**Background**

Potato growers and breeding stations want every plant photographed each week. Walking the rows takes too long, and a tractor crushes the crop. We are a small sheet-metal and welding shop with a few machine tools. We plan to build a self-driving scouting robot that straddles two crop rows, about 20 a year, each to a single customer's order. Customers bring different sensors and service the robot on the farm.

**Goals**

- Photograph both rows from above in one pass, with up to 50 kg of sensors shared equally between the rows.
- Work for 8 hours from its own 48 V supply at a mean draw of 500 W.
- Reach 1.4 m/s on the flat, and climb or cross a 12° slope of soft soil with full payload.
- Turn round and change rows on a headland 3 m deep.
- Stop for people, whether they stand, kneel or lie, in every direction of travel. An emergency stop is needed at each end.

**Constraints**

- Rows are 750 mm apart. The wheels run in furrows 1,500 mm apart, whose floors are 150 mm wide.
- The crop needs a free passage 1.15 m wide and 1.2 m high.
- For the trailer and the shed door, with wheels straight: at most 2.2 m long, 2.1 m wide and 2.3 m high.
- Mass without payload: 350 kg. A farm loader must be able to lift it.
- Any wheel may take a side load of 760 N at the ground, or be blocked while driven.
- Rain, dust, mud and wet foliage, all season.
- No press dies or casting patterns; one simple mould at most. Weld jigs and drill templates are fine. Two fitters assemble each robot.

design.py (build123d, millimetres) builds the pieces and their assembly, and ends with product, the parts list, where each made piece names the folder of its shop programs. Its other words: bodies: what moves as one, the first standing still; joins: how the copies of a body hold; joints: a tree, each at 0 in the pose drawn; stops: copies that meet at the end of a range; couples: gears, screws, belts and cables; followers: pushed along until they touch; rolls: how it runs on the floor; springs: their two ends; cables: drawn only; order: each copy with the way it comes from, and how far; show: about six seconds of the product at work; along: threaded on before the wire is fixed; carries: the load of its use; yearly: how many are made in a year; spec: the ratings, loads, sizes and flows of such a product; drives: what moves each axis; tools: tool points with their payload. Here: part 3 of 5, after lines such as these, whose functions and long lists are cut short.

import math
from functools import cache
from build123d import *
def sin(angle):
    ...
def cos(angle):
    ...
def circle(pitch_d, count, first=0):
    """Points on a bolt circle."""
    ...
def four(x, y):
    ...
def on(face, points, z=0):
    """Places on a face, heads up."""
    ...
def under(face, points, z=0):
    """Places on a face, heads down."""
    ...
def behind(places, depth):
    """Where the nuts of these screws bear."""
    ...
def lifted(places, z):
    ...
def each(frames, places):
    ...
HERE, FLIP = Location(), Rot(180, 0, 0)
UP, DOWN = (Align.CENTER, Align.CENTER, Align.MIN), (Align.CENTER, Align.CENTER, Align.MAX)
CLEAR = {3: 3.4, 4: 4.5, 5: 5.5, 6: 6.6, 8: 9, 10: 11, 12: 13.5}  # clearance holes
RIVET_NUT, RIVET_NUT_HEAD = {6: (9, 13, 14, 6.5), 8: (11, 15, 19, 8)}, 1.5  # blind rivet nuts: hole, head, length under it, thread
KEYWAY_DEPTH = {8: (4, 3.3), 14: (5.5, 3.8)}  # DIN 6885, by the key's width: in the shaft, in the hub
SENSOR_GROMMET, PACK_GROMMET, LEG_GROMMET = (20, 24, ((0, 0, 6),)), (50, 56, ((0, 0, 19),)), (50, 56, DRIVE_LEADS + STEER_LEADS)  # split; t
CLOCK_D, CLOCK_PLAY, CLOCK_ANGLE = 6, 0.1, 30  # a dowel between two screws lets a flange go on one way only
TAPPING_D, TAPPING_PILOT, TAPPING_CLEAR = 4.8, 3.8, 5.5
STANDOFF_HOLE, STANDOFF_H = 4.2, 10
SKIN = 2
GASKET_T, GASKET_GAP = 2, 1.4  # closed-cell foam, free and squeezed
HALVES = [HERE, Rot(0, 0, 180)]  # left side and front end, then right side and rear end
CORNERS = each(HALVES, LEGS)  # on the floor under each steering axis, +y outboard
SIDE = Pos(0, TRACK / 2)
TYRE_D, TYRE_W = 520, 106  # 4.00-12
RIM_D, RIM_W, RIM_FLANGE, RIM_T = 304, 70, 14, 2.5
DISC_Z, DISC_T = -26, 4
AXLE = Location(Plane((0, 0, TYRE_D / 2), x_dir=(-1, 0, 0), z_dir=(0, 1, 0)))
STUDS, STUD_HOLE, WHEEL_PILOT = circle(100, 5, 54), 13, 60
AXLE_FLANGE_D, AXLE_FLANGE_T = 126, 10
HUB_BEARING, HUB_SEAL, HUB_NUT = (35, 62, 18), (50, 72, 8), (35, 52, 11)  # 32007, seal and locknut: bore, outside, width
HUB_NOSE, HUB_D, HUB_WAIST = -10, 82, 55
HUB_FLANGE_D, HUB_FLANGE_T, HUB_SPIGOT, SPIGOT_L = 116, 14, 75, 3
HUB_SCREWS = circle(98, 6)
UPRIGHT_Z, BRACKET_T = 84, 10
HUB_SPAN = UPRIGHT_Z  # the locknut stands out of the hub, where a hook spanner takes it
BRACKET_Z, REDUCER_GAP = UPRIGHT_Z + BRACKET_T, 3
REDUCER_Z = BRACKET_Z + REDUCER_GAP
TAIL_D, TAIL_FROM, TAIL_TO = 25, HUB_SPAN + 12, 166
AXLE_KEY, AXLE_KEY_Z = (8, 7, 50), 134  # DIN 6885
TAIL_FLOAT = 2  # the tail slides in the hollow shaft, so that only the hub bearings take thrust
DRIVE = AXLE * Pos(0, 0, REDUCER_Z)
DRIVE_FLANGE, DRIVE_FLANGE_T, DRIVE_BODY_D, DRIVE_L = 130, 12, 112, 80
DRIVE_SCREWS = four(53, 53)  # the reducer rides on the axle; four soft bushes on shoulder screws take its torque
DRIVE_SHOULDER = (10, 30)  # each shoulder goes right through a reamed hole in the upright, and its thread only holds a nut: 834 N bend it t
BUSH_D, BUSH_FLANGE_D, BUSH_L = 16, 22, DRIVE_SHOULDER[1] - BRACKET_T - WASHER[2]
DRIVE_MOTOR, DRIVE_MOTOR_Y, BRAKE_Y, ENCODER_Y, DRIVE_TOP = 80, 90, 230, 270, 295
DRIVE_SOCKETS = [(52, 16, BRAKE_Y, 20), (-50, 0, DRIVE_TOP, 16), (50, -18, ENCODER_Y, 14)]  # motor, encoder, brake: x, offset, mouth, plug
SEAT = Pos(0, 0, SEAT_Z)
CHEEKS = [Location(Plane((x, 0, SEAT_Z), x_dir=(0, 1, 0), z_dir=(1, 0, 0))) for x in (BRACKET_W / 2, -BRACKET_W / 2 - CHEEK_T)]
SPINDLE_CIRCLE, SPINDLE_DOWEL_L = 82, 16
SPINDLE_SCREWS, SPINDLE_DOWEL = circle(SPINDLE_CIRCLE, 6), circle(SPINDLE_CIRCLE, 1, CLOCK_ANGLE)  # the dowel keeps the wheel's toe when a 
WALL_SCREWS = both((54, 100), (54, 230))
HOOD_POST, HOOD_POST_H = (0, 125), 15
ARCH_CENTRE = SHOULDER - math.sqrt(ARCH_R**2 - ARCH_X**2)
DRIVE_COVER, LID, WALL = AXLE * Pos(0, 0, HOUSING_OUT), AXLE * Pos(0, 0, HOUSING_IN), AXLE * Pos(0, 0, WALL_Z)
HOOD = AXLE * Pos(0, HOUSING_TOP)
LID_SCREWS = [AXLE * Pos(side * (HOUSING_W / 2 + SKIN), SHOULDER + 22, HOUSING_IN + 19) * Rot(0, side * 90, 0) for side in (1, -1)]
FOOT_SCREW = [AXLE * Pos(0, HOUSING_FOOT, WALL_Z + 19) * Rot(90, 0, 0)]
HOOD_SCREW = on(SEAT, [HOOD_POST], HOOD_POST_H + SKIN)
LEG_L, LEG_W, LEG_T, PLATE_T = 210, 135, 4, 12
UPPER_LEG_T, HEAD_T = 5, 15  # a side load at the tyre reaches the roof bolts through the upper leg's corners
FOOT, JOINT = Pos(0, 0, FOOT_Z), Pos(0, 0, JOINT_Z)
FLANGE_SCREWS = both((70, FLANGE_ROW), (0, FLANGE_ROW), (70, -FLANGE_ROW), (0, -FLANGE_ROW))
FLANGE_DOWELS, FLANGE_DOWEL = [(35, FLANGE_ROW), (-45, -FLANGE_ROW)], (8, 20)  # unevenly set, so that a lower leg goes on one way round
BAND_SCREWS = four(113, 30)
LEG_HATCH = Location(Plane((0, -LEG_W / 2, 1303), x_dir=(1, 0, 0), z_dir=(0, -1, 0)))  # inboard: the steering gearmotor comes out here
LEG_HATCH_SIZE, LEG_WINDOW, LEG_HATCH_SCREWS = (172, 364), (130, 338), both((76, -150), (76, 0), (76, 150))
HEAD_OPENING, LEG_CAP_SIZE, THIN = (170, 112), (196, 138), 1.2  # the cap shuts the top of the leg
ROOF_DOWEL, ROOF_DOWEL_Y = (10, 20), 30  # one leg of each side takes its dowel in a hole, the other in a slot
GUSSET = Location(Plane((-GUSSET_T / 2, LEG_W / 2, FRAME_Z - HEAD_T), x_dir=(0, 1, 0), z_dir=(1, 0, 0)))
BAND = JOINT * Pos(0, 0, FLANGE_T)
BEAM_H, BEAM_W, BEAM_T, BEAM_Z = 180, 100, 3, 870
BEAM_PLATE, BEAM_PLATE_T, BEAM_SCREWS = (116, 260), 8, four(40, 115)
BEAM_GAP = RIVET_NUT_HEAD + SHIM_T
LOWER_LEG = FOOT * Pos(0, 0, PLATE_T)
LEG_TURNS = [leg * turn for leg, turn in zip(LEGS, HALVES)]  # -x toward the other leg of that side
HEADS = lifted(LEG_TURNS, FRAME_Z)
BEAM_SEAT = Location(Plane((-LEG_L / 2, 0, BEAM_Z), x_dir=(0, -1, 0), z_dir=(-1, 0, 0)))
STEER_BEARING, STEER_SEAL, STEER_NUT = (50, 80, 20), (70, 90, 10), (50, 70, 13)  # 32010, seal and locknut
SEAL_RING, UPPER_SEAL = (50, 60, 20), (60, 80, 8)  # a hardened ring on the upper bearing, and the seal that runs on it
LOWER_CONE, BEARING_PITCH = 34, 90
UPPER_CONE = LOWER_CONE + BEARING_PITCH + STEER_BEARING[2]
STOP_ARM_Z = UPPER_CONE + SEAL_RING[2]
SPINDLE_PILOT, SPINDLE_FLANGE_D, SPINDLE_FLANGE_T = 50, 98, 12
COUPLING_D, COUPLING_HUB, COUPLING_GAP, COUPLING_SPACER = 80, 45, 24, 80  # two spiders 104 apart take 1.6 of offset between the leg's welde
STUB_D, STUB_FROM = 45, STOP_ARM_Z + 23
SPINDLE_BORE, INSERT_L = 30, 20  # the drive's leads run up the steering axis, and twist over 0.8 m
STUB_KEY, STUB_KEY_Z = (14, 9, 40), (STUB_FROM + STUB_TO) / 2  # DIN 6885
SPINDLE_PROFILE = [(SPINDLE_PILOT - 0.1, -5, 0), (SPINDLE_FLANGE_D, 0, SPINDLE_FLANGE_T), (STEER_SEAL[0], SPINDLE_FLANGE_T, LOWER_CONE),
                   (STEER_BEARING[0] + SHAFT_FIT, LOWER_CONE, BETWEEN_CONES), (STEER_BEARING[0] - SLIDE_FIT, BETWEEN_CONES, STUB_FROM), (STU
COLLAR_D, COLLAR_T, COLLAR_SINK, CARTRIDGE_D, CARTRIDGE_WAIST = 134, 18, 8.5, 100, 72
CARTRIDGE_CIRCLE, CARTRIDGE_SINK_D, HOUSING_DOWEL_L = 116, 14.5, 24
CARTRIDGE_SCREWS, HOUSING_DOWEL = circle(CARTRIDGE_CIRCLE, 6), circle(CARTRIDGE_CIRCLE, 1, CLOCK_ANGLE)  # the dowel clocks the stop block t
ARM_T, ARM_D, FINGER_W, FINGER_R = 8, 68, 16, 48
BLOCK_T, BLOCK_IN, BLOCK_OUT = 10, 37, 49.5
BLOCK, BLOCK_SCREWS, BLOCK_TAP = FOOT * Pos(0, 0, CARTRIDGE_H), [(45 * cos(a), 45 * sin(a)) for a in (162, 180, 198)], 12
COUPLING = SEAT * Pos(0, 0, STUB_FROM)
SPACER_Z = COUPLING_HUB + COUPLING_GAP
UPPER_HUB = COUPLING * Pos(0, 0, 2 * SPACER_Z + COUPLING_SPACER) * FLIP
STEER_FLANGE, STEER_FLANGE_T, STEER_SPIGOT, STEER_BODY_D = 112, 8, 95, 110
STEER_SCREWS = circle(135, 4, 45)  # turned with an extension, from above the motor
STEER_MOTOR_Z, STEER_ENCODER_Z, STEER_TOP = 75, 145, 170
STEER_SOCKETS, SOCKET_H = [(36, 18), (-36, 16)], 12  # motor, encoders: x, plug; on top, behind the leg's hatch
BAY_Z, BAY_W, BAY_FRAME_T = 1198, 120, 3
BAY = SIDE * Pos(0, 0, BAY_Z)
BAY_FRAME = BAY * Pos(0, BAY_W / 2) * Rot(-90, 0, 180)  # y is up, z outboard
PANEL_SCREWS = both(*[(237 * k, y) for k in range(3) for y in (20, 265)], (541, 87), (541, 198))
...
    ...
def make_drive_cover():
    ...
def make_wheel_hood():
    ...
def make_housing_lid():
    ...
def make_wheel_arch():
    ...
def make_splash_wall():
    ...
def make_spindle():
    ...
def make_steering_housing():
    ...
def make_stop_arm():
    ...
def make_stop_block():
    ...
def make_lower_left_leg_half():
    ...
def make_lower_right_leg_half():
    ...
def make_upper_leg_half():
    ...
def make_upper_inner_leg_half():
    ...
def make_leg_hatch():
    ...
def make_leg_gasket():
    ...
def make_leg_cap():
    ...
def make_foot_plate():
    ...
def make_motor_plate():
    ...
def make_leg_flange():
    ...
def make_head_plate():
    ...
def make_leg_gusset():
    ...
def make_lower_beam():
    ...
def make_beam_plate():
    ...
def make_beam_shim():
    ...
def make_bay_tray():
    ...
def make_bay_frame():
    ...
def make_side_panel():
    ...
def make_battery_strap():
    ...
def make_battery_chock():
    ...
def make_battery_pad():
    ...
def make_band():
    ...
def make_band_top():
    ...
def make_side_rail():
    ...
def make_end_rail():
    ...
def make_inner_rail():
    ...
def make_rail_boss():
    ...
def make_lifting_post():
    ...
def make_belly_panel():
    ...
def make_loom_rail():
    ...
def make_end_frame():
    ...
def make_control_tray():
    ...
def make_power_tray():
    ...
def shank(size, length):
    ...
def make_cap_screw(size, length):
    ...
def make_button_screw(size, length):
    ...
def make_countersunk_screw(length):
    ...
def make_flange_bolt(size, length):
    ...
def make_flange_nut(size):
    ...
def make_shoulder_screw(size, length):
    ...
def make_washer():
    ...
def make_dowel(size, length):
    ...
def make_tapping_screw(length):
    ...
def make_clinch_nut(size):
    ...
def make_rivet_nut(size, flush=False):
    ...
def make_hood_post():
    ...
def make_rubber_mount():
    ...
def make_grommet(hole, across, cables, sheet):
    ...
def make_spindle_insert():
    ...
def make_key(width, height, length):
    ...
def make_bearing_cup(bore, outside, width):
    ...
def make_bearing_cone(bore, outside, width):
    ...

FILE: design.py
@cache
def make_shaft_seal(bore, outside, width):
    r, room = bore / 2, (outside - bore) / 2
    case = [(0.93, 0), (1, 0.1), (1, 0.9), (0.93, 1), (0.74, 1), (0.72, 0.28)]
    lip = [(0.3, 0.28), (0.38, 0.66), (0.3, 0.95), (0.23, 0.95), (0, 0.72), (0.2, 0.28), (0.22, 0)]
    with BuildPart() as seal:
        with BuildSketch(Plane.XZ):
            Polygon(*[(r + a * room, b * width) for a, b in case], *[(r + a * width, b * width) for a, b in lip], align=None)
        revolve(axis=Axis.Z)
    return seal.part


@cache
def make_seal_ring():
    bore, outside, width = SEAL_RING
    with BuildPart() as ring:
        with BuildSketch(Plane.XZ):
            Polygon(*turned_outline([(outside, 0, width)], [(bore, 0, width)]), align=None)
        revolve(axis=Axis.Z)
    return ring.part


@cache
def make_bearing_nut(size, outside, width):
    with BuildPart() as nut:
        with BuildSketch(Plane.XZ):
            Polygon((size / 2, 0), (outside / 2 - 4, 0), (outside / 2, 2), (outside / 2, width), (size / 2, width), align=None)
        revolve(axis=Axis.Z)
        with PolarLocations(outside / 2, 4, 45):
            Box(5, 6, width, align=UP, mode=Mode.SUBTRACT)
    return nut.part


# ================================================================ bought wheel and drives
@cache
def make_tyre():
    bead, crown, half = RIM_D / 2, TYRE_D / 2, TYRE_W / 2
    with BuildPart() as tyre:
        with BuildSketch(Plane.XZ):
            with BuildLine():
                ThreePointArc((crown - 14, -42), (crown, 0), (crown - 14, 42))
                ThreePointArc((crown - 26, -34), (crown - 13, 0), (crown - 26, 34))
                for side in (1, -1):
                    ThreePointArc((crown - 14, side * 42), (crown - 50, side * half), (bead + RIM_FLANGE + 2, side * RIM_W / 2))
                    Polyline((bead + RIM_FLANGE + 2, side * RIM_W / 2), (bead, side * RIM_W / 2), (bead, side * (RIM_W / 2 - 9)), (bead + RIM_FLANGE + 4, side * (RIM_W / 2 - 7)))
                    ThreePointArc((bead + RIM_FLANGE + 4, side * (RIM_W / 2 - 7)), (crown - 52, side * (half - 7)), (crown - 26, side * 34))
            make_face()
            with Locations((crown, 0), (crown - 2.5, 18), (crown - 2.5, -18)):
                Rectangle(11, 4, mode=Mode.SUBTRACT)
        revolve(axis=Axis.Z)
        with PolarLocations(crown - 10, 36):
            with Locations(Pos(0, 0, 38) * Rot(0, -35, 0), Pos(0, 0, -38) * Rot(0, 35, 0)):
                Box(9, 6, 26, mode=Mode.SUBTRACT)
    return tyre.part


@cache
def make_rim():
    seat, half = RIM_D / 2, RIM_W / 2
    bed = [(seat + RIM_FLANGE, half), (seat, half), (seat, half - 14), (seat - 14, half - 20)]
    bed += [(r, -z) for r, z in reversed(bed)]
    disc = [(WHEEL_PILOT / 2, DISC_Z), (72, DISC_Z), (seat - 15, -6), (seat - 15, -6 - DISC_T), (72, DISC_Z - DISC_T), (WHEEL_PILOT / 2, DISC_Z - DISC_T)]
    with BuildPart() as rim:
        with BuildSketch(Plane.XZ):
            Polygon(*bed, *reversed(inset(bed, -RIM_T)), align=None)
            Polygon(*disc, align=None)
        revolve(axis=Axis.Z)
        pierce(on(HERE, STUDS), 13, 2 * RIM_W)
        with BuildSketch():
            with PolarLocations(106, 10):
                SlotOverall(40, 20, rotation=90)
        extrude(amount=-RIM_W / 2, mode=Mode.SUBTRACT)
        with Locations(Pos(0, seat - 12, -half + 16) * Rot(125, 0, 0)):  # valve
            Cylinder(4, 26, align=UP)
    return rim.part


@cache
def make_wheel_stud():
    with BuildPart() as stud:
        Cylinder(10, 4, align=UP)
        shank(STUD_HOLE + 0.04, AXLE_FLANGE_T - 1)  # the knurl, 0.3 over the hole, is drawn smooth
        shank(12, 30)
    return stud.part


@cache
def make_wheel_nut():
    with BuildPart() as nut:
        with BuildSketch():
            RegularPolygon(9, 6, major_radius=False)
        extrude(amount=12)
        Cylinder(13, 2.5, align=UP)
        Cylinder(6, 12, align=UP, mode=Mode.SUBTRACT)
    return nut.part


MOTOR_AXIS = Plane((0, 0, DRIVE_L / 2), x_dir=(-1, 0, 0), z_dir=(0, 1, 0))


def square_case(plane, side, start, end, bore):
    with BuildSketch(plane.offset(start)) as case:
        RectangleRounded(side, side, side / 10)
        Circle(bore / 2, mode=Mode.SUBTRACT)
    extrude(case.sketch, end - start)


def motor_socket(x, offset, top, diameter):
    """An angled plug socket on the wheel motor's side, its mouth along the motor."""
    with Locations(MOTOR_AXIS.location * Pos(-x, offset, top)):
        Cylinder(diameter / 2, 24, align=DOWN)
        with Locations((math.copysign(8, x), 0, -10)):
            Box(16, diameter - 2, 12, align=DOWN)


@cache
def make_drive_reducer():
    with BuildPart() as case:
        with BuildSketch():
            RectangleRounded(DRIVE_FLANGE, DRIVE_FLANGE, 10)
        extrude(amount=DRIVE_FLANGE_T)
        Cylinder(DRIVE_BODY_D / 2, DRIVE_L, align=UP)
        square_case(MOTOR_AXIS, DRIVE_MOTOR, 30, DRIVE_MOTOR_Y, 30)
        with Locations((0, 0, 14)):
            Cylinder(50, 56, align=UP, mode=Mode.SUBTRACT)
        Cylinder(20.05, 2 * DRIVE_L, mode=Mode.SUBTRACT)
        pierce([MOTOR_AXIS.location * Pos(0, 0, DRIVE_MOTOR_Y)], 30, DRIVE_MOTOR_Y)
        pierce(on(HERE, DRIVE_SCREWS, DRIVE_FLANGE_T), BUSH_D, DRIVE_FLANGE_T)
    return case.part


@cache
def make_drive_bush():
    bore = DRIVE_SHOULDER[0]
    with BuildPart() as bush:
        with BuildSketch(Plane.XZ):
            waist = [(BUSH_FLANGE_D / 2, REDUCER_GAP), (BUSH_D / 2, REDUCER_GAP), (BUSH_D / 2, REDUCER_GAP + DRIVE_FLANGE_T), (BUSH_FLANGE_D / 2, REDUCER_GAP + DRIVE_FLANGE_T)]
            Polygon((bore / 2, 0), (BUSH_FLANGE_D / 2, 0), *waist, (BUSH_FLANGE_D / 2, BUSH_L), (bore / 2, BUSH_L), align=None)
        revolve(axis=Axis.Z)
    return bush.part


@cache
def make_drive_output():
    depth = TAIL_TO + TAIL_FLOAT - REDUCER_Z
    with BuildPart() as output:
        Cylinder(20, DRIVE_L - 2, align=UP)
        with Locations((0, 0, 16)):
            Cylinder(46, 12, align=UP)
        with Locations((0, 0, 15.05), (0, 0, 68.95)):
            Cylinder(24, 2)
        Cylinder(TAIL_D / 2, depth, align=UP, mode=Mode.SUBTRACT)
        Box(TAIL_D / 2 + KEYWAY_DEPTH[AXLE_KEY[0]][1], AXLE_KEY[0], depth, align=(Align.MIN, Align.CENTER, Align.MIN), mode=Mode.SUBTRACT)
    return output.part


@cache
def make_drive_motor():
    with BuildPart() as motor:
        square_case(MOTOR_AXIS, DRIVE_MOTOR, DRIVE_MOTOR_Y, BRAKE_Y, 19.1)
        pierce([MOTOR_AXIS.location * Pos(0, 0, BRAKE_Y - 15)], 45, BRAKE_Y - DRIVE_MOTOR_Y - 30)
        motor_socket(*DRIVE_SOCKETS[0])
    return motor.part


@cache
def make_drive_brake():
    with BuildPart() as brake:
        square_case(MOTOR_AXIS, DRIVE_MOTOR - 2, BRAKE_Y, ENCODER_Y, 19.1)
        motor_socket(*DRIVE_SOCKETS[2])
    return brake.part


@cache
def make_drive_encoder():
    with BuildPart() as encoder:
        square_case(MOTOR_AXIS, DRIVE_MOTOR - 6, ENCODER_Y, DRIVE_TOP, 19.1)
        with Locations(MOTOR_AXIS.location * Pos(0, 0, DRIVE_TOP)):
            Cylinder(12, 3, align=DOWN)
        motor_socket(*DRIVE_SOCKETS[1])
    return encoder.part


@cache
def make_drive_rotor():
    with BuildPart() as rotor:
        for diameter, start, end in ((26, 24, 46), (19, 46, DRIVE_TOP - 6), (44, DRIVE_MOTOR_Y + 17, BRAKE_Y - 17)):
            with Locations(MOTOR_AXIS.location * Pos(0, 0, start)):
                Cylinder(diameter / 2, end - start, align=UP)
    return rotor.part


def drums(*steps, mode=Mode.ADD):
    """Cylinders on the z axis: diameter, from, to."""
    for diameter, start, end in steps:
        with Locations((0, 0, start)):
            Cylinder(diameter / 2, end - start, align=UP, mode=mode)


OUTPUT_END, OUTPUT_D, TUBE_D, ROTOR_D, STEER_MOTOR_D = (JOINT.inverse() * UPPER_HUB).position.Z, 60, 36, 47, 96


@cache
def make_steering_reducer():
    with BuildPart() as case:
        square_case(Plane.XY, STEER_FLANGE, 0, STEER_FLANGE_T, OUTPUT_D)
        drums((STEER_SPIGOT - 0.1, -SPIGOT_L, 0), (STEER_BODY_D, 0, STEER_MOTOR_Z))
        drums((OUTPUT_D + 0.1, -SPIGOT_L, 12), (96, 12, STEER_MOTOR_Z - 8), (ROTOR_D + 0.1, 12, STEER_MOTOR_Z), mode=Mode.SUBTRACT)
        pierce(on(HERE, STEER_SCREWS, STEER_FLANGE_T), CLEAR[8], STEER_FLANGE_T)
    return case.part


@cache
def make_steering_output():
    with BuildPart() as output:  # its tube guards the leads from the rotor
        drums((STUB_D, OUTPUT_END - COUPLING_HUB, OUTPUT_END), (OUTPUT_D, OUTPUT_END, 13), (92, 13, 30), (TUBE_D, 30, STEER_TOP))
        drums((SPINDLE_BORE, OUTPUT_END - COUPLING_HUB, STEER_TOP), mode=Mode.SUBTRACT)
        with Locations(key_seat(STUB_KEY, OUTPUT_END - COUPLING_HUB / 2, STUB_D)):
            add(make_key(*STUB_KEY))
    return output.part


@cache
def make_steering_motor():
    with BuildPart() as motor:
        drums((STEER_MOTOR_D, STEER_MOTOR_Z, STEER_ENCODER_Z))
        drums((ROTOR_D + 0.1, STEER_MOTOR_Z, STEER_ENCODER_Z), (65, STEER_MOTOR_Z + 13, STEER_ENCODER_Z - 13), mode=Mode.SUBTRACT)
    return motor.part


@cache
def make_steering_rotor():
    with BuildPart() as rotor:
        drums((ROTOR_D, 31, STEER_ENCODER_Z - 2), (64, STEER_MOTOR_Z + 14, STEER_ENCODER_Z - 14))
        drums((TUBE_D + 1, 31, STEER_ENCODER_Z), mode=Mode.SUBTRACT)
    return rotor.part


@cache
def make_angle_encoder():
    with BuildPart() as cap:
        drums((STEER_MOTOR_D, STEER_ENCODER_Z, STEER_TOP))
        drums((TUBE_D + 0.1, STEER_ENCODER_Z, STEER_TOP), mode=Mode.SUBTRACT)
        for x, diameter in STEER_SOCKETS:
            with Locations((x, 0, STEER_TOP)):
                Cylinder(diameter / 2, SOCKET_H, align=UP)
    return cap.part


SPIDER_BORE, JAW_ROOT = 38, 24


def jaws(first, start, end):
    tip = COUPLING_D / 2 - 0.5
    with BuildSketch(Plane.XY.offset(start)) as claws:
        for k in range(4):
            Polygon(*[(r * cos(first + 90 * k + a), r * sin(first + 90 * k + a)) for r, a in ((JAW_ROOT, -14), (tip, -14), (tip, 0), (tip, 14), (JAW_ROOT, 14))], align=None)
    return claws.sketch, end - start


@cache
def make_coupling_hub():
    with BuildPart() as hub:
        drums((COUPLING_D, 0, COUPLING_HUB))
        extrude(*jaws(0, COUPLING_HUB, SPACER_Z - 2))
        drums((STUB_D, 0, COUPLING_HUB), mode=Mode.SUBTRACT)
        Box(STUB_D / 2 + KEYWAY_DEPTH[STUB_KEY[0]][1], STUB_KEY[0], COUPLING_HUB, align=(Align.MIN, Align.CENTER, Align.MIN), mode=Mode.SUBTRACT)
    return hub.part


@cache
def make_coupling_spider():
    with BuildPart() as spider:
        drums((COUPLING_D - 5, 0, COUPLING_GAP))
        drums((SPIDER_BORE, 0, COUPLING_GAP), mode=Mode.SUBTRACT)
        for first in (0, 45):
            extrude(*jaws(first, 0, COUPLING_GAP), mode=Mode.SUBTRACT)
    return spider.part


@cache
def make_coupling_spacer():
    with BuildPart() as spacer:
        drums((COUPLING_D, 0, 10), (SPIDER_BORE + 12, 0, COUPLING_SPACER), (COUPLING_D, COUPLING_SPACER - 10, COUPLING_SPACER))
        extrude(*jaws(45, 2 - COUPLING_GAP, 0))
        extrude(*jaws(45, COUPLING_SPACER, COUPLING_SPACER + COUPLING_GAP - 2))
        drums((SPIDER_BORE, 0, COUPLING_SPACER), mode=Mode.SUBTRACT)
    return spacer.part


# ================================================================ bought electrics
@cache
def make_battery():
    length, width, height = BATTERY
    with BuildPart() as pack:
        with BuildSketch(Plane.YZ):
            RectangleRounded(width, height, 5, align=(Align.CENTER, Align.MIN))
        extrude(amount=length / 2, both=True)
        with Locations((PACK_SOCKET_X, -BATTERY_Y, height)):
            Box(40, 24, 15, align=UP)
        reach, wide, thick = HANDLE
        with BuildSketch(Plane.XY.offset(HANDLE_Z)):
            RectangleRounded(length + 2 * reach, wide, 20)
            RectangleRounded(length + 2 * (reach - thick), wide - thick, 10, mode=Mode.SUBTRACT)
        extrude(amount=thick)
    return pack.part


@cache
def make_unit(case, count, finned=False, drum=False):
    """A cased unit on a foot with ears, its sockets in one or two rows on top."""
    length, width, height = case
    places = sockets(case, count)
    in_a_row = sum(p.position.Y >= 0 for p in places)
    with BuildPart() as unit:
        with BuildSketch():
            RectangleRounded(length + 30, width, 4)
        extrude(amount=EAR_T)
        if drum:
            Cylinder(length / 2 - 0.5, height, align=UP)
        else:
            Box(length, width - 1, height, align=UP)
        if finned:
            with Locations(*[(0, side * y, height) for side in (1, -1) for y in range(16, width // 2 - 6, 8)]):
                Box(length, 4, 8, align=DOWN, mode=Mode.SUBTRACT)
        with Locations(*places):
            Box(min(length / in_a_row - 3, 16), 16, 10, align=DOWN)
        pierce(on(HERE, ears(case), EAR_T), CLEAR[4], EAR_T)
    return unit.part


def unit_shape(name, **looks):
    return make_unit(*UNITS[name][2:], **looks)


@cache
def make_fan():
    side, deep = FAN_SIZE
    with BuildPart() as fan:
        square_case(Plane.XY, side, 0, deep, side - 4)
        Cylinder(17, deep - 2, align=UP)
        with PolarLocations(30, 4, 45):
            Box(30, 4, 3, align=UP)
        with PolarLocations(29, 7):
            with Locations(Pos(0, 0, 13) * Rot(35, 0, 0)):
                Box(27, 20, 1.2)
        with BuildSketch(Plane.XY.offset(deep)):  # finger guard
            for radius in range(45, 5, -8):
                Circle(radius)
                Circle(radius - 2, mode=Mode.SUBTRACT)
            Rectangle(side, 3)
            Rectangle(3, side)
        extrude(amount=2)
        pierce(on(HERE, FAN_SCREWS, deep), TAPPING_PILOT, deep)
    return fan.part


@cache
def make_fan_filter():
    side = FAN_SIZE[0] + 4
    with BuildPart() as frame:
        with BuildSketch():
            RectangleRounded(side, side, 6)
        extrude(amount=FILTER_T)
        with BuildSketch():  # the mat behind these slots is left out
            with GridLocations(GRILLE_PITCH, 1, GRILLE_SLOTS, 1):
                SlotOverall(GRILLE[0], GRILLE[1] + 2, rotation=90)
        extrude(amount=FILTER_T, mode=Mode.SUBTRACT)
        pierce(on(HERE, FAN_SCREWS, FILTER_T), TAPPING_CLEAR, FILTER_T)
    return frame.part


@cache
def make_solar_panel():
    with BuildPart() as panel:
        with BuildSketch():
            RectangleRounded(*SOLAR[:2], 6)
        extrude(amount=SOLAR_MARGIN_T)
        with BuildSketch() as cells:
            with GridLocations(CELL_PITCH, CELL_PITCH, *CELLS):
                Rectangle(CELL_PITCH - 4, CELL_PITCH - 4)
            chamfer(cells.vertices(), 8)
        extrude(amount=SOLAR[2])
        with Locations(SOLAR_BOX):
            Box(40, 36, 14, align=DOWN)
        pierce(on(HERE, SOLAR_SCREWS, SOLAR_MARGIN_T), TAPPING_CLEAR)
    return panel.part


@cache
def make_disc_antenna():
    with BuildPart() as antenna:
        with BuildSketch(Plane.XZ):
            with BuildLine():
                Polyline((0, 22), (0, 0), (62, 0), (70, 5), (70, 7), (68, 7), (68, 10), (70, 10), (70, 12))
                RadiusArc((70, 12), (0, 22), -250)
            make_face()
        revolve(axis=Axis.Z)
        shank(DISC_STUD, STUD_L)
    return antenna.part


@cache
def make_whip_antenna():
    with BuildPart() as whip:
        with BuildSketch(Plane.XZ):
            Polygon((0, 0), (9, 0), (9, 5), (7, 6), (7, 40), (6, 44), (5.5, 152), (3.5, 156), (0, 156), align=None)
        revolve(axis=Axis.Z)
        shank(SMALL_STUD, STUD_L)
    return whip.part


@cache
def make_tower_light():
    with BuildPart() as tower:
        with BuildSketch(Plane.XZ):
            Polygon((0, 0), (20, 0), (20, 4), (10, 8), (10, 108), (25, 122), (25, TOWER_H - 3), (22, TOWER_H), (0, TOWER_H), align=None)
            with Locations(*[(25, TOWER_H - 10 - 36 * k) for k in range(4)]):
                Rectangle(1.6, 1.5, mode=Mode.SUBTRACT)
        revolve(axis=Axis.Z)
        shank(LARGE_STUD, STUD_L)
    return tower.part


@cache
def make_front_camera():
    with BuildPart() as camera:
        with BuildSketch(Plane.XY.offset(56)):
            with BuildLine():
                Polyline((-32, 22), (-32, 0), (28, 0), (28, 14), (30, 14), (30, 38), (34, 39), (34, 45), (22, 45), (22, 43), (-5, 43))
                RadiusArc((-5, 43), (-32, 22), -30)
            make_face()
        revolve(axis=Axis((0, 0, 56), (1, 0, 0)))
        with BuildSketch(Plane.YZ):  # its own swivel stirrup
            Polygon((-50, 64), (-50, 16), (-38, 4), (38, 4), (50, 16), (50, 64), (42, 64), (42, 48), (47, 48), (47, 17), (37, 7), (-37, 7), (-47, 17), (-47, 48), (-42, 48), (-42, 64), align=None)
        extrude(amount=14, both=True)
        Cylinder(22, 6, align=UP)
        Cylinder(9, 16, align=UP)
        shank(LARGE_STUD, STUD_L)
    return camera.part


STOP_AXIS = Pos(0, 0, 32) * Rot(0, 90, 0)


@cache
def make_stop_box():
    with BuildPart() as box:
        Box(*STOP_BOX, align=UP)
        fillet(box.edges().filter_by(Axis.X).group_by(Axis.Z)[-1], 5)
        Box(16, STOP_BOX[1] + 36, EAR_T, align=UP)
        with Locations(STOP_AXIS * Pos(0, 0, -STOP_BOX[0] / 2)):
            Cylinder(6, 8, align=DOWN)
        pierce([STOP_AXIS * Pos(0, 0, STOP_BOX[0] / 2)], 18.2, 12)
        pierce(on(HERE, STOP_SCREWS, EAR_T), CLEAR[5], EAR_T)
    return box.part


@cache
def make_stop_button():
    with BuildPart() as button:
        with Locations((0, 0, 4)):
            Cylinder(21, 14, align=UP)
        fillet(button.edges().sort_by(Axis.Z)[-1], 6)
        Cylinder(9, 12)
    return button.part


BARREL_L = 36


def barrel():
    """The 22 mm threaded barrel of a panel fitting, with its contact block."""
    shank(22, STUD_L)
    shank(20, BARREL_L)


@cache
def make_selector():
    with BuildPart() as switch:
        Cylinder(15, 8, align=UP)
        chamfer(switch.edges().sort_by(Axis.Z)[-1], 2)
        with BuildSketch(Plane.XY.offset(6)):
            with Locations((0, 8)):
                SlotOverall(40, 11, rotation=90)
        extrude(amount=13, taper=4)
        barrel()
    return switch.part


@cache
def make_reset_button():
    with BuildPart() as button:
        Cylinder(12.5, 2.2, align=UP)
        chamfer(button.edges().sort_by(Axis.Z)[-1], 0.8)
        Cylinder(8.5, 3.5, align=UP)
        barrel()
    return button.part


@cache
def make_charge_socket():
    with BuildPart() as socket:
        Cylinder(16, 16, align=UP)
        fillet(socket.edges().sort_by(Axis.Z)[-1], 3)
        with Locations((0, 15, 0)):
            Box(14, 12, 11, align=UP)  # the cap's hinge
        barrel()
    return socket.part


@cache
def make_rear_stop_button():
    with BuildPart() as button:
        drums((30, 0, 10), (18, 10, 16), (40, 16, 30))
        fillet(button.edges().sort_by(Axis.Z)[-1], 6)
        barrel()
    return button.part


@cache
def make_isolator():
    with BuildPart() as isolator:
        with BuildSketch():
            RectangleRounded(2 * ISOLATOR_SCREWS[0][0] + 16, ISOLATOR_D + 10, 8)
        extrude(amount=EAR_T)
        Cylinder(ISOLATOR_D / 2 - 3, 10, align=UP)
        with BuildSketch(Plane.XY.offset(10)):
            SlotOverall(ISOLATOR_D - 8, 14, rotation=90)
        extrude(amount=16, taper=4)
        shank(ISOLATOR_D, ISOLATOR_DEEP)
        pierce(on(HERE, ISOLATOR_SCREWS, EAR_T), CLEAR[5], EAR_T)
    return isolator.part


@cache
def make_buzzer():
    with BuildPart() as buzzer:
        Cylinder(15, 8, align=UP)
        pierce(on(HERE, circle(14, 6), 8), 3, 2)
        barrel()
    return buzzer.part


GAUGE_DEEP = 24


@cache
def make_gauge():
    with BuildPart() as gauge:
        with BuildSketch():
            RectangleRounded(2 * GAUGE_SCREWS[0][0] + 16, GAUGE_SIZE[1] + 10, 5)
        extrude(amount=EAR_T)
        with BuildSketch():
            RectangleRounded(*GAUGE_SIZE, 2)
        extrude(amount=-GAUGE_DEEP)
        with Locations((0, 0, EAR_T)):
            Box(GAUGE_SIZE[0] - 8, GAUGE_SIZE[1] - 6, 2, mode=Mode.SUBTRACT)
        pierce(on(HERE, GAUGE_SCREWS, EAR_T), CLEAR[5], EAR_T)
    return gauge.part


@cache
def make_bumper_switch():
    with BuildPart() as switch:
        drums((SMALL_STUD, SWITCH_TIP, SWITCH_L), (SMALL_STUD - 2, SWITCH_L, SWITCH_L + SWITCH_PLUG))
        drums((SWITCH_PIN_D + 0.1, SWITCH_TIP, 4 * SWITCH_TIP), (SWITCH_PIN_D + 2.1, 3 * SWITCH_TIP, 4 * SWITCH_TIP + SWITCH_STROKE), mode=Mode.SUBTRACT)
    return switch.part


@cache
def make_switch_plunger():
    with BuildPart() as pin:
        drums((SWITCH_PIN_D, 0, 4 * SWITCH_TIP), (SWITCH_PIN_D + 2, 3 * SWITCH_TIP, 4 * SWITCH_TIP))
        fillet(pin.edges().sort_by(Axis.Z)[0], SWITCH_PIN_D / 2 - 0.1)
    return pin.part


@cache
def make_radar():
    y = RADAR_H / 2
    with BuildPart() as radar:
        with BuildSketch(Plane.YZ) as section:
            Polygon((-y, 0), (y, 0), (y, RADAR_DEEP), (y - RADAR_EDGE, RADAR_DEEP), (-y, RADAR_EDGE), align=None)
            fillet(section.vertices().sort_by(Axis.Y)[2:], 4)
        extrude(amount=RADAR_W / 2, both=True)
        with BuildSketch(Plane(RADAR_FACE)):
            RectangleRounded(*RADOME[:2], 8)
        extrude(amount=RADOME[2], taper=30)
        with BuildSketch():
            SlotCenterToCenter(2 * RADAR_EARS[0][0], 18)
        extrude(amount=EAR_T)
        with Locations(RADAR_SOCKET):
            Cylinder(SMALL_STUD / 2, 10, align=DOWN)
        pierce(on(HERE, RADAR_EARS, EAR_T), CLEAR[5], EAR_T)
    return radar.part


def crop_socket(case, x):
    return Pos(x, case[1] / 2 + 8, case[2] / 2) * Rot(-90, 0, 0)


def crop_unit(case, windows, window_d, plugs):
    with BuildPart() as unit:
        with BuildSketch():
            RectangleRounded(*case[:2], 8)
        extrude(amount=case[2])
        Box(16, 2 * CAMERA_EARS[0][1] + 14, EAR_T, align=UP)
        with Locations(*on(HERE, windows, case[2])):
            Cylinder(window_d / 2, 5, align=UP)
        with Locations(*[crop_socket(case, x) for x in plugs]):
            Cylinder(5, 10, align=DOWN)
        pierce(on(HERE, CAMERA_EARS, EAR_T), CLEAR[4], EAR_T)
    return unit.part


@cache
def make_crop_camera():
    return crop_unit(CAMERA_SIZE, circle(50, 5) + [(0, 0)], 18, (-22, 22))


@cache
def make_crop_lamp():
    return crop_unit(LAMP_SIZE, four(28, 18) + [(0, 18), (0, -18)], 22, (-22,))


# ================================================================ where every copy stands
def corners(*places):
    return each(CORNERS, places)


def halves(*places):
    return each(HALVES, places)


def legs(*places):
    return each(halves(*LEG_TURNS), places)


def bearing_pair(datum, first, second, width):
    """Two taper roller bearings back to back, from the faces of their inner rings."""
    return [datum * Pos(0, 0, first + width) * FLIP, datum * Pos(0, 0, second - width)]

HUB_BEARINGS = bearing_pair(AXLE, 0, HUB_SPAN, HUB_BEARING[2])
STEER_BEARINGS = bearing_pair(SEAT, LOWER_CONE, UPPER_CONE, STEER_BEARING[2])
SWITCH_NUTS = each(BUMPER_SWITCHES, [Pos(0, 0, z) * Rot(0, 0, 30) for z in (SWITCH_RAIL - SIDE_RAIL_T - SWITCH_NUT[1], SWITCH_RAIL + BELLY_T)])
HOUSING_SCREWS = LID_SCREWS + FOOT_SCREW
RIGHT = HALVES[1]
CROP_EARS = each([CAMERA_PLATE * CROP_CAMERA, CAMERA_PLATE * CROP_LAMP], on(HERE, CAMERA_EARS, CAMERA_PLATE_SIZE[2] + EAR_T))
FRAME_NUT_SCREWS = [p for p in halves(*CORNER_SCREWS) if p.position.X > 0] + END_FRAME_SCREWS + lifted(HATCH_SCREWS, -SKIN - GASKET_GAP)
PLACES = {
    "Tyre": corners(AXLE),
    "Rim": corners(AXLE),
    "Wheel stud": corners(*on(AXLE, STUDS, DISC_Z + AXLE_FLANGE_T)),
    "Wheel nut": corners(*under(AXLE, STUDS, DISC_Z - DISC_T)),
    "Axle": corners(AXLE),
    "Axle key": corners(AXLE * key_seat(AXLE_KEY, AXLE_KEY_Z, TAIL_D)),
    "Axle nut": corners(AXLE * Pos(0, 0, HUB_SPAN)),
    "Hub housing": corners(AXLE),
    "Hub cup": corners(*HUB_BEARINGS),
    "Hub cone": corners(*HUB_BEARINGS),
    "Hub spacer": corners(AXLE * Pos(0, 0, HUB_BEARING[2])),
    "Hub seal": corners(AXLE * Pos(0, 0, HUB_NOSE)),
    "Hub screw": corners(*on(AXLE, HUB_SCREWS, BRACKET_Z)),
    **{name: corners(DRIVE) for name in ("Drive reducer", "Drive output", "Drive motor", "Drive brake", "Drive encoder", "Drive rotor")},
    "Drive screw": corners(*on(AXLE, DRIVE_SCREWS, UPRIGHT_Z)),
    "Drive washer": corners(*on(AXLE, DRIVE_SCREWS, BRACKET_Z + BUSH_L)),
    "Drive nut": corners(*under(AXLE, DRIVE_SCREWS, UPRIGHT_Z)),
    "Drive bush": corners(*on(AXLE, DRIVE_SCREWS, BRACKET_Z)),
    "Bracket top": corners(SEAT),
    "Bracket upright": corners(AXLE * Pos(0, 0, UPRIGHT_Z)),
    "Bracket cheek": corners(*CHEEKS),
    "Reducer gasket": corners(AXLE * Pos(0, 0, BRACKET_Z)),
    "Hood post": corners(*on(SEAT, [HOOD_POST])),
    "Drive cover": corners(DRIVE_COVER),
    "Wheel hood": corners(HOOD),
    "Housing lid": corners(LID),
    "Wheel arch": corners(LID * Pos(0, ARCH_CENTRE, SKIN)),
    "Splash wall": corners(WALL),
    "Hood screw": corners(*HOOD_SCREW),
    "Wall screw": corners(*under(WALL, WALL_SCREWS)),
    "Housing screw": corners(*HOUSING_SCREWS),
    "Hood nut": corners(*behind(LID_SCREWS, 2 * SKIN)),
    "Wall nut": corners(*behind(FOOT_SCREW, 2 * SKIN)),
    "Spindle": corners(SEAT),
    "Spindle screw": corners(*under(SEAT, SPINDLE_SCREWS, -BRACKET_T)),
    "Spindle dowel": corners(*under(SEAT, SPINDLE_DOWEL, SPINDLE_FLANGE_T)),
    "Spindle key": corners(SEAT * key_seat(STUB_KEY, STUB_KEY_Z, STUB_D)),
    "Spindle nut": corners(SEAT * Pos(0, 0, STOP_ARM_Z + ARM_T)),
    "Spindle insert": corners(SEAT * Pos(0, 0, SPINDLE_PROFILE[0][1])),
    "Stop arm": corners(SEAT * Pos(0, 0, STOP_ARM_Z)),
    "Stop block": corners(BLOCK),
    "Stop screw": corners(*on(BLOCK, BLOCK_SCREWS, BLOCK_T)),
    "Steering housing": corners(FOOT),
    "Housing dowel": corners(*on(FOOT, HOUSING_DOWEL, -COLLAR_T)),
    "Steering cup": corners(*STEER_BEARINGS),
    "Steering cone": corners(*STEER_BEARINGS),
    "Steering seal": corners(FOOT * Pos(0, 0, -COLLAR_T)),
    "Upper steering seal": corners(BLOCK * FLIP),
    "Seal ring": corners(SEAT * Pos(0, 0, UPPER_CONE)),
    "Cartridge screw": corners(*under(FOOT, CARTRIDGE_SCREWS, COLLAR_SINK - COLLAR_T)),
    "Angle encoder": corners(JOINT),
    "Lower coupling hub": corners(COUPLING),
    "Coupling spider": corners(*lifted([COUPLING, COUPLING * Pos(0, 0, COUPLING_GAP + COUPLING_SPACER)], COUPLING_HUB)),
    "Coupling spacer": corners(COUPLING * Pos(0, 0, SPACER_Z)),
    "Upper coupling hub": corners(UPPER_HUB),
    **{name: corners(JOINT) for name in ("Steering reducer", "Steering output", "Steering motor", "Steering rotor", "Motor plate", "Leg flange")},
    "Steering screw": corners(*on(JOINT, STEER_SCREWS, STEER_FLANGE_T)),
    "Foot plate": corners(FOOT),
    "Lower left leg half": legs(LOWER_LEG),
    "Lower right leg half": legs(HALVES[1] * LOWER_LEG),
    "Leg rivet nut": legs(*on(BEAM_SEAT, BEAM_SCREWS)),
    "Upper leg half": corners(BAND),
    "Upper inner leg half": corners(HALVES[1] * BAND),
    "Leg hatch": corners(LEG_HATCH * Pos(0, 0, GASKET_GAP)),
    "Leg gasket": corners(LEG_HATCH),
    "Leg hatch screw": corners(*on(LEG_HATCH, LEG_HATCH_SCREWS, GASKET_GAP + SKIN)),
    "Leg hatch nut": corners(*under(LEG_HATCH, LEG_HATCH_SCREWS, -UPPER_LEG_T)),
    "Flange screw": corners(*on(BAND, FLANGE_SCREWS)),
    "Flange nut": corners(*under(JOINT, FLANGE_SCREWS, -PLATE_T)),
    "Flange dowel": corners(*on(JOINT, FLANGE_DOWELS, -PLATE_T)),
    "Cap grommet": corners(ROOF * Pos(0, 0, THIN)),
    "Band screw": corners(*on(BAND, BAND_SCREWS, SKIN)),
    "Head plate": halves(*HEADS),
    "Leg cap": corners(ROOF),
    "Leg gusset": corners(GUSSET),
    "Band": corners(BAND),
    "Band top": corners(BAND),
    "Lower beam": halves(SIDE * Pos(0, 0, BEAM_Z)),
    "Beam plate": legs(BEAM_SEAT * Pos(0, 0, BEAM_GAP)),
    "Beam shim": legs(BEAM_SEAT * Pos(0, 0, RIVET_NUT_HEAD)),
    "Beam screw": legs(*on(BEAM_SEAT, BEAM_SCREWS, BEAM_GAP + BEAM_PLATE_T)),
    "Bay tray": halves(BAY),
    "Bay frame": halves(BAY_FRAME),
    "Side panel": halves(BAY_FRAME * Pos(0, 0, BAY_FRAME_T)),
    "Panel screw": halves(*on(BAY_FRAME, PANEL_SCREWS, BAY_FRAME_T + SKIN)),
    "Panel nut": halves(*under(BAY_FRAME, PANEL_SCREWS)),
    "Battery": halves(PACK),
    "Battery pad": halves(PACK),
    "Battery strap": halves(*STRAPS),
    "Strap screw": halves(*STRAP_SCREWS),
    "Strap nut": halves(*behind(STRAP_SCREWS, STRAP_T + SKIN)),
    "Battery chock": halves(*CHOCKS),
    "Bay grommet": halves(*BAY_GROMMET),
    "Side rail": halves(SIDE_RAIL),
    "End rail": halves(END_RAIL),
    "Inner rail": halves(INNER_RAIL),
    "Rail boss": halves(*BOSSES),
    "Lifting post": halves(*POSTS),
    "Rivet nut": halves(*RIVET_NUTS),
    "Flush rivet nut": halves(*FLUSH_NUTS),
    "Roof bolt": halves(*behind(BOLT_PLACES, HEAD_T)),
    "Roof dowel": halves(*lifted(DOWEL_PLACES, RAIL_T + BOSS_SIZE[2] - ROOF_DOWEL[1])),
    "Belly panel": halves(BELLY),
    "Belly screw": halves(*BELLY_SCREWS, *LOOM_SCREWS, *FRAME_FOOT_SCREWS),
    "Loom rail": halves(LOOM_RAIL),
    "Leg grommet": halves(*LEG_GROMMETS),
    "Belly grommet": halves(BELLY_GROMMET),
    "Camera grommet": halves(CAMERA_GROMMET),
    "Radar grommet": halves(*RADAR_GROMMETS),
    "Fan": halves(FAN),
    "Fan filter": halves(*behind([FAN], BELLY_T)),
    "Fan screw": halves(*under(FAN, FAN_SCREWS, -BELLY_T - FILTER_T)),
    "End frame": halves(END_FRAME),
    "End frame nut": halves(*behind(FRAME_NUT_SCREWS, 2 * SKIN)),
    "Tray mount": halves(*MOUNT_PLACES),
    "Tray screw": halves(*on(TRAY, TRAY_MOUNTS)),
    "Control tray": [TRAY],
    "Power tray": [RIGHT * TRAY],
    "Motor controller": halves(*on(TRAY, CONTROLLER_PLACES)),
    **{name: unit_places(name) for name in UNITS},
    "Control screw": on(TRAY, tray_screws(0), EAR_T),
    "Power screw": on(RIGHT * TRAY, tray_screws(1), EAR_T),
    "Control nut": under(TRAY, tray_screws(0), -TRAY_T),
    "Power nut": under(RIGHT * TRAY, tray_screws(1), -TRAY_T),
    "IO board": [BOARD],
    "Board standoff": on(BOARD, BOARD_HOLES, -STANDOFF_H),
    "Board screw": on(BOARD, BOARD_HOLES, BOARD_T),
    "Camera rail": halves(CAMERA_RAIL),
    "Rail screw": halves(*PROFILE_SCREWS),
    "Camera plate": halves(CAMERA_PLATE),
    "Slot nut": halves(*on(CAMERA_PLATE, PLATE_SCREWS, -SLOT_LIP)),
    "Plate screw": halves(*on(CAMERA_PLATE, PLATE_SCREWS, CAMERA_PLATE_SIZE[2])),
    "Crop camera": halves(CAMERA_PLATE * CROP_CAMERA * Pos(0, 0, CAMERA_PLATE_SIZE[2])),
    "Crop lamp": halves(CAMERA_PLATE * CROP_LAMP * Pos(0, 0, CAMERA_PLATE_SIZE[2])),
    "Camera screw": halves(*CROP_EARS),
    "Left roof border": [BORDER],
    "Right roof border": [RIGHT * BORDER],
    "Eave rail": halves(EAVE_RAIL),
    "Border nut": halves(*behind(EAVE_SCREWS + EAVE_MIDDLE, 2 * SKIN)),
    "Roof hump": [HUMP],
    "Front hump end": [HUMP_END_FACE],
    "Rear hump end": [HALVES[1] * HUMP_END_FACE],
    "Eave gasket": halves(SLOPE_FACE * Pos(0, COVER_TUCK)),
    "Solar panel": [HUMP],
    "Solar screw": on(HUMP, SOLAR_SCREWS, SOLAR_MARGIN_T),
    "Deck screw": halves(*DECK_SCREWS),
    "Eye bolt": EYES,
    "Disc antenna": DISCS,
    "Antenna nut": behind(DISCS, SKIN),
    "Whip antenna": WHIPS,
    "Whip nut": behind(WHIPS, SKIN),
    "Front camera": FRONT_CAMERAS,
    "Tower light": [TOWER],
    "Stud nut": behind(FRONT_CAMERAS + [TOWER], SKIN),
    "Stop box": [STOP],
    "Stop button": [STOP * STOP_AXIS * Pos(0, 0, STOP_BOX[0] / 2)],
    "Stop box screw": on(STOP, STOP_SCREWS, EAR_T),
    "Stop box nut": under(STOP, STOP_SCREWS, -SKIN),
    "Stop grommet": [STOP_GROMMET],
    "Left side cover": [KNEE],
    "Right side cover": [RIGHT * KNEE],
    "Skirt screw": halves(*SKIRT_SCREWS),
    "Slope screw": halves(*CORNER_SCREWS, *EAVE_SCREWS) + EAVE_MIDDLE,
    "Switch panel": [RIGHT * SWITCH_PANEL],
    "Switch panel screw": each([RIGHT], lifted(EAVE_MIDDLE, SKIN) + SWITCH_SCREWS),
    "Switch panel nut": each([RIGHT], behind(SWITCH_SCREWS, 2 * SKIN)),
    "Selector switch": SELECTORS,
    "Reset button": [RESET_BUTTON],
    "Charge socket": [CHARGE_SOCKET],
    "Switch nut": behind(SWITCH_ROW, SKIN),
    "End cover": halves(END_FACE),
    "End gasket": halves(END_FACE * Pos(0, END_GASKET_TOP)),
    "End rail screw": halves(*END_RAIL_SCREWS),
    "End screw": halves(*END_FRAME_SCREWS),
    "Hatch screw": halves(*HATCH_SCREWS),
    "Front hatch": [HATCH],
    "Rear hatch": [RIGHT * HATCH],
    "Hatch gasket": halves(HATCH * Pos(0, 0, -GASKET_GAP)),
    "Battery gauge": [GAUGE],
    "Gauge screw": on(GAUGE, GAUGE_SCREWS, EAR_T),
    "Gauge nut": under(GAUGE, GAUGE_SCREWS, -SKIN),
    "Buzzer": [BUZZER],
    "Buzzer nut": behind([BUZZER], SKIN),
    "Isolator": [RIGHT * ISOLATOR],
    "Isolator screw": on(RIGHT * ISOLATOR, ISOLATOR_SCREWS, EAR_T),
    "Isolator nut": under(RIGHT * ISOLATOR, ISOLATOR_SCREWS, -SKIN),
    "Rear stop button": [RIGHT * REAR_STOP],
    "Release socket": [RIGHT * RELEASE_SOCKET],
    "Rear hatch nut": behind(each([RIGHT], [REAR_STOP, RELEASE_SOCKET]), SKIN),
    "Bumper switch": halves(*BUMPER_SWITCHES),
    "Switch plunger": halves(*BUMPER_SWITCHES),
    "Bumper switch nut": halves(*SWITCH_NUTS),
    "Bumper stem": halves(*behind(BUFFERS, -PLUNGER_BACK)),
    "Bumper pin": halves(*lifted(each(BUFFERS, [CROSS_PIN]), -PIN[1] / 2)),
    "Bumper bar": halves(BAR),
    "Corner guard": halves(*each([BAR], BAR_ENDS)),
    "Bumper cup": halves(CUPS[0]),
    "Slotted bumper cup": halves(CUPS[1]),
    "Bumper arm": halves(*BUMPER_ARMS),
    "Left bumper guide": halves(BUFFERS[0]),
    "Right bumper guide": halves(BUFFERS[1]),
    "Bumper plunger": halves(*BUFFERS),
    "Bumper spring": halves(*lifted(BUFFERS, PLUNGER_BACK - SPRING_L)),
    "Radar hood": halves(*RADAR_HOODS),
    "Radar hood grommet": halves(*each(RADAR_HOODS, [HOOD_GROMMET])),
    "Radar screw": halves(*each(RADAR_HOODS, under(HERE, RADAR_SCREWS, RADAR_HOOD_DEEP - THIN))),
    "Radar": halves(*RADARS),
    "Radar stud": halves(*each(RADARS, on(HERE, RADAR_EARS, -THIN))),
    "Radar nut": halves(*each(RADARS, on(HERE, RADAR_EARS, EAR_T))),
    "Side radar": halves(SIDE_RADAR),
    "Side radar stud": halves(*on(SIDE_RADAR, RADAR_EARS, -SKIN)),
    "Side radar nut": halves(*on(SIDE_RADAR, RADAR_EARS, EAR_T)),
}

if __name__ == "__main__":
    assembly = Compound(children=[
        *[place * make_tyre() for place in PLACES["Tyre"]],  # Tyre
        *[place * make_rim() for place in PLACES["Rim"]],  # Rim
        *[place * make_wheel_stud() for place in PLACES["Wheel stud"]],  # Wheel stud
        *[place * make_wheel_nut() for place in PLACES["Wheel nut"]],  # Wheel nut
        *[place * make_axle() for place in PLACES["Axle"]],  # Axle
        *[place * make_key(*AXLE_KEY) for place in PLACES["Axle key"]],  # Axle key
        *[place * make_bearing_nut(*HUB_NUT) for place in PLACES["Axle nut"]],  # Axle nut
        *[place * make_hub_housing() for place in PLACES["Hub housing"]],  # Hub housing
        *[place * make_bearing_cup(*HUB_BEARING) for place in PLACES["Hub cup"]],  # Hub cup
        *[place * make_bearing_cone(*HUB_BEARING) for place in PLACES["Hub cone"]],  # Hub cone
        *[place * make_hub_spacer() for place in PLACES["Hub spacer"]],  # Hub spacer
        *[place * make_shaft_seal(*HUB_SEAL) for place in PLACES["Hub seal"]],  # Hub seal
        *[place * make_countersunk_screw(20) for place in PLACES["Hub screw"]],  # Hub screw
        *[place * make_drive_reducer() for place in PLACES["Drive reducer"]],  # Drive reducer
        *[place * make_drive_output() for place in PLACES["Drive output"]],  # Drive output
        *[place * make_drive_motor() for place in PLACES["Drive motor"]],  # Drive motor
        *[place * make_drive_brake() for place in PLACES["Drive brake"]],  # Drive brake
        *[place * make_drive_encoder() for place in PLACES["Drive encoder"]],  # Drive encoder
        *[place * make_drive_rotor() for place in PLACES["Drive rotor"]],  # Drive rotor
        *[place * make_shoulder_screw(*DRIVE_SHOULDER) for place in PLACES["Drive screw"]],  # Drive screw
        *[place * make_washer() for place in PLACES["Drive washer"]],  # Drive washer
        *[place * make_flange_nut(8) for place in PLACES["Drive nut"]],  # Drive nut
        *[place * make_drive_bush() for place in PLACES["Drive bush"]],  # Drive bush
        *[place * make_bracket_top() for place in PLACES["Bracket top"]],  # Bracket top
        *[place * make_bracket_upright() for place in PLACES["Bracket upright"]],  # Bracket upright
        *[place * make_bracket_cheek() for place in PLACES["Bracket cheek"]],  # Bracket cheek
        *[place * make_reducer_gasket() for place in PLACES["Reducer gasket"]],  # Reducer gasket
        *[place * make_hood_post() for place in PLACES["Hood post"]],  # Hood post
        *[place * make_drive_cover() for place in PLACES["Drive cover"]],  # Drive cover
        *[place * make_wheel_hood() for place in PLACES["Wheel hood"]],  # Wheel hood
        *[place * make_housing_lid() for place in PLACES["Housing lid"]],  # Housing lid
        *[place * make_wheel_arch() for place in PLACES["Wheel arch"]],  # Wheel arch
        *[place * make_splash_wall() for place in PLACES["Splash wall"]],  # Splash wall
        *[place * make_button_screw(6, 10) for place in PLACES["Hood screw"]],  # Hood screw
        *[place * make_button_screw(5, 10) for place in PLACES["Wall screw"]],  # Wall screw
        *[place * make_button_screw(5, 8) for place in PLACES["Housing screw"]],  # Housing screw
        *[place * make_clinch_nut(5) for place in PLACES["Hood nut"]],  # Hood nut
        *[place * make_clinch_nut(5) for place in PLACES["Wall nut"]],  # Wall nut
        *[place * make_spindle() for place in PLACES["Spindle"]],  # Spindle
        *[place * make_cap_screw(8, 20) for place in PLACES["Spindle screw"]],  # Spindle screw
        *[place * make_dowel(CLOCK_D, SPINDLE_DOWEL_L) for place in PLACES["Spindle dowel"]],  # Spindle dowel
        *[place * make_key(*STUB_KEY) for place in PLACES["Spindle key"]],  # Spindle key
        *[place * make_bearing_nut(*STEER_NUT) for place in PLACES["Spindle nut"]],  # Spindle nut
        *[place * make_spindle_insert() for place in PLACES["Spindle insert"]],  # Spindle insert
        *[place * make_stop_arm() for place in PLACES["Stop arm"]],  # Stop arm
        *[place * make_stop_block() for place in PLACES["Stop block"]],  # Stop block
        *[place * make_cap_screw(5, 20) for place in PLACES["Stop screw"]],  # Stop screw
        *[place * make_steering_housing() for place in PLACES["Steering housing"]],  # Steering housing
        *[place * make_dowel(CLOCK_D, HOUSING_DOWEL_L) for place in PLACES["Housing dowel"]],  # Housing dowel
        *[place * make_bearing_cup(*STEER_BEARING) for place in PLACES["Steering cup"]],  # Steering cup
        *[place * make_bearing_cone(*STEER_BEARING) for place in PLACES["Steering cone"]],  # Steering cone
        *[place * make_shaft_seal(*STEER_SEAL) for place in PLACES["Steering seal"]],  # Steering seal
        *[place * make_shaft_seal(*UPPER_SEAL) for place in PLACES["Upper steering seal"]],  # Upper steering seal
        *[place * make_seal_ring() for place in PLACES["Seal ring"]],  # Seal ring
        *[place * make_cap_screw(8, 20) for place in PLACES["Cartridge screw"]],  # Cartridge screw
        *[place * make_angle_encoder() for place in PLACES["Angle encoder"]],  # Angle encoder
        *[place * make_coupling_hub() for place in PLACES["Lower coupling hub"]],  # Lower coupling hub
        *[place * make_coupling_spider() for place in PLACES["Coupling spider"]],  # Coupling spider
        *[place * make_coupling_spacer() for place in PLACES["Coupling spacer"]],  # Coupling spacer
        *[place * make_coupling_hub() for place in PLACES["Upper coupling hub"]],  # Upper coupling hub
        *[place * make_steering_reducer() for place in PLACES["Steering reducer"]],  # Steering reducer
        *[place * make_steering_output() for place in PLACES["Steering output"]],  # Steering output
        *[place * make_steering_motor() for place in PLACES["Steering motor"]],  # Steering motor
        *[place * make_steering_rotor() for place in PLACES["Steering rotor"]],  # Steering rotor
        *[place * make_motor_plate() for place in PLACES["Motor plate"]],  # Motor plate
        *[place * make_leg_flange() for place in PLACES["Leg flange"]],  # Leg flange
        *[place * make_cap_screw(8, 20) for place in PLACES["Steering screw"]],  # Steering screw
        *[place * make_foot_plate() for place in PLACES["Foot plate"]],  # Foot plate
        *[place * make_lower_left_leg_half() for place in PLACES["Lower left leg half"]],  # Lower left leg half
        *[place * make_lower_right_leg_half() for place in PLACES["Lower right leg half"]],  # Lower right leg half
        *[place * make_rivet_nut(8) for place in PLACES["Leg rivet nut"]],  # Leg rivet nut
        *[place * make_upper_leg_half() for place in PLACES["Upper leg half"]],  # Upper leg half
        *[place * make_upper_inner_leg_half() for place in PLACES["Upper inner leg half"]],  # Upper inner leg half
        *[place * make_leg_hatch() for place in PLACES["Leg hatch"]],  # Leg hatch
        *[place * make_leg_gasket() for place in PLACES["Leg gasket"]],  # Leg gasket
        *[place * make_button_screw(5, 12) for place in PLACES["Leg hatch screw"]],  # Leg hatch screw
        *[place * make_clinch_nut(5) for place in PLACES["Leg hatch nut"]],  # Leg hatch nut
        *[place * make_flange_bolt(8, 30) for place in PLACES["Flange screw"]],  # Flange screw
        *[place * make_flange_nut(8) for place in PLACES["Flange nut"]],  # Flange nut
        *[place * make_dowel(*FLANGE_DOWEL) for place in PLACES["Flange dowel"]],  # Flange dowel

        *[place * make_grommet(*LEG_GROMMET, THIN) for place in PLACES["Cap grommet"]],  # Cap grommet
        *[place * make_button_screw(5, 8) for place in PLACES["Band screw"]],  # Band screw
        *[place * make_head_plate() for place in PLACES["Head plate"]],  # Head plate
        *[place * make_leg_cap() for place in PLACES["Leg cap"]],  # Leg cap
        *[place * make_leg_gusset() for place in PLACES["Leg gusset"]],  # Leg gusset
        *[place * make_band() for place in PLACES["Band"]],  # Band
        *[place * make_band_top() for place in PLACES["Band top"]],  # Band top
        *[place * make_lower_beam() for place in PLACES["Lower beam"]],  # Lower beam
        *[place * make_beam_plate() for place in PLACES["Beam plate"]],  # Beam plate
        *[place * make_beam_shim() for place in PLACES["Beam shim"]],  # Beam shim
        *[place * make_flange_bolt(8, 30) for place in PLACES["Beam screw"]],  # Beam screw
        *[place * make_bay_tray() for place in PLACES["Bay tray"]],  # Bay tray
        *[place * make_bay_frame() for place in PLACES["Bay frame"]],  # Bay frame
        *[place * make_side_panel() for place in PLACES["Side panel"]],  # Side panel
        *[place * make_button_screw(5, 8) for place in PLACES["Panel screw"]],  # Panel screw
        *[place * make_clinch_nut(5) for place in PLACES["Panel nut"]],  # Panel nut
        *[place * make_battery() for place in PLACES["Battery"]],  # Battery
        *[place * make_battery_pad() for place in PLACES["Battery pad"]],  # Battery pad
        *[place * make_battery_strap() for place in PLACES["Battery strap"]],  # Battery strap
        *[place * make_button_screw(6, 10) for place in PLACES["Strap screw"]],  # Strap screw
        *[place * make_clinch_nut(6) for place in PLACES["Strap nut"]],  # Strap nut
        *[place * make_battery_chock() for place in PLACES["Battery chock"]],  # Battery chock
        *[place * make_grommet(*PACK_GROMMET, SKIN) for place in PLACES["Bay grommet"]],  # Bay grommet
        *[place * make_side_rail() for place in PLACES["Side rail"]],  # Side rail
        *[place * make_end_rail() for place in PLACES["End rail"]],  # End rail
        *[place * make_inner_rail() for place in PLACES["Inner rail"]],  # Inner rail
        *[place * make_rail_boss() for place in PLACES["Rail boss"]],  # Rail boss
        *[place * make_lifting_post() for place in PLACES["Lifting post"]],  # Lifting post
        *[place * make_rivet_nut(6) for place in PLACES["Rivet nut"]],  # Rivet nut
        *[place * make_rivet_nut(6, flush=True) for place in PLACES["Flush rivet nut"]],  # Flush rivet nut
        *[place * make_flange_bolt(10, 30) for place in PLACES["Roof bolt"]],  # Roof bolt
        *[place * make_dowel(*ROOF_DOWEL) for place in PLACES["Roof dowel"]],  # Roof dowel
        *[place * make_belly_panel() for place in PLACES["Belly panel"]],  # Belly panel
        *[place * make_tapping_screw(13) for place in PLACES["Belly screw"]],  # Belly screw
        *[place * make_loom_rail() for place in PLACES["Loom rail"]],  # Loom rail
        *[place * make_grommet(*LEG_GROMMET, BELLY_T) for place in PLACES["Leg grommet"]],  # Leg grommet
        *[place * make_grommet(*PACK_GROMMET, BELLY_T) for place in PLACES["Belly grommet"]],  # Belly grommet
        *[place * make_grommet(*SENSOR_GROMMET, BELLY_T) for place in PLACES["Camera grommet"]],  # Camera grommet
        *[place * make_grommet(*SENSOR_GROMMET, BELLY_T) for place in PLACES["Radar grommet"]],  # Radar grommet
        *[place * make_fan() for place in PLACES["Fan"]],  # Fan
        *[place * make_fan_filter() for place in PLACES["Fan filter"]],  # Fan filter
        *[place * make_tapping_screw(25) for place in PLACES["Fan screw"]],  # Fan screw
        *[place * make_end_frame() for place in PLACES["End frame"]],  # End frame
        *[place * make_clinch_nut(6) for place in PLACES["End frame nut"]],  # End frame nut
        *[place * make_rubber_mount() for place in PLACES["Tray mount"]],  # Tray mount
        *[place * make_button_screw(6, 8) for place in PLACES["Tray screw"]],  # Tray screw
        *[place * make_control_tray() for place in PLACES["Control tray"]],  # Control tray
        *[place * make_power_tray() for place in PLACES["Power tray"]],  # Power tray
        *[place * make_unit(*CONTROLLER, finned=True) for place in PLACES["Motor controller"]],  # Motor controller
        *[place * unit_shape("Main fuse") for place in PLACES["Main fuse"]],  # Main fuse
        *[place * unit_shape("Contactor", drum=True) for place in PLACES["Contactor"]],  # Contactor
        *[place * unit_shape("Motor bus") for place in PLACES["Motor bus"]],  # Motor bus
        *[place * unit_shape("Brake chopper", finned=True) for place in PLACES["Brake chopper"]],  # Brake chopper
        *[place * unit_shape("Charge relay") for place in PLACES["Charge relay"]],  # Charge relay
        *[place * unit_shape("Logic bus") for place in PLACES["Logic bus"]],  # Logic bus
        *[place * unit_shape("Converter 24 V", finned=True) for place in PLACES["Converter 24 V"]],  # Converter 24 V
        *[place * unit_shape("Converter 12 V", finned=True) for place in PLACES["Converter 12 V"]],  # Converter 12 V
        *[place * unit_shape("Solar charger", finned=True) for place in PLACES["Solar charger"]],  # Solar charger
        *[place * unit_shape("Navigation computer", finned=True) for place in PLACES["Navigation computer"]],  # Navigation computer
        *[place * unit_shape("Motion computer", finned=True) for place in PLACES["Motion computer"]],  # Motion computer
        *[place * unit_shape("Radio receiver") for place in PLACES["Radio receiver"]],  # Radio receiver
        *[place * unit_shape("Inertial unit") for place in PLACES["Inertial unit"]],  # Inertial unit
        *[place * unit_shape("Satellite receiver") for place in PLACES["Satellite receiver"]],  # Satellite receiver
        *[place * unit_shape("Safety relay") for place in PLACES["Safety relay"]],  # Safety relay
        *[place * unit_shape("Brake relay") for place in PLACES["Brake relay"]],  # Brake relay
        *[place * make_button_screw(4, 8) for place in PLACES["Control screw"]],  # Control screw
        *[place * make_button_screw(4, 8) for place in PLACES["Power screw"]],  # Power screw
        *[place * make_clinch_nut(4) for place in PLACES["Control nut"]],  # Control nut
        *[place * make_clinch_nut(4) for place in PLACES["Power nut"]],  # Power nut
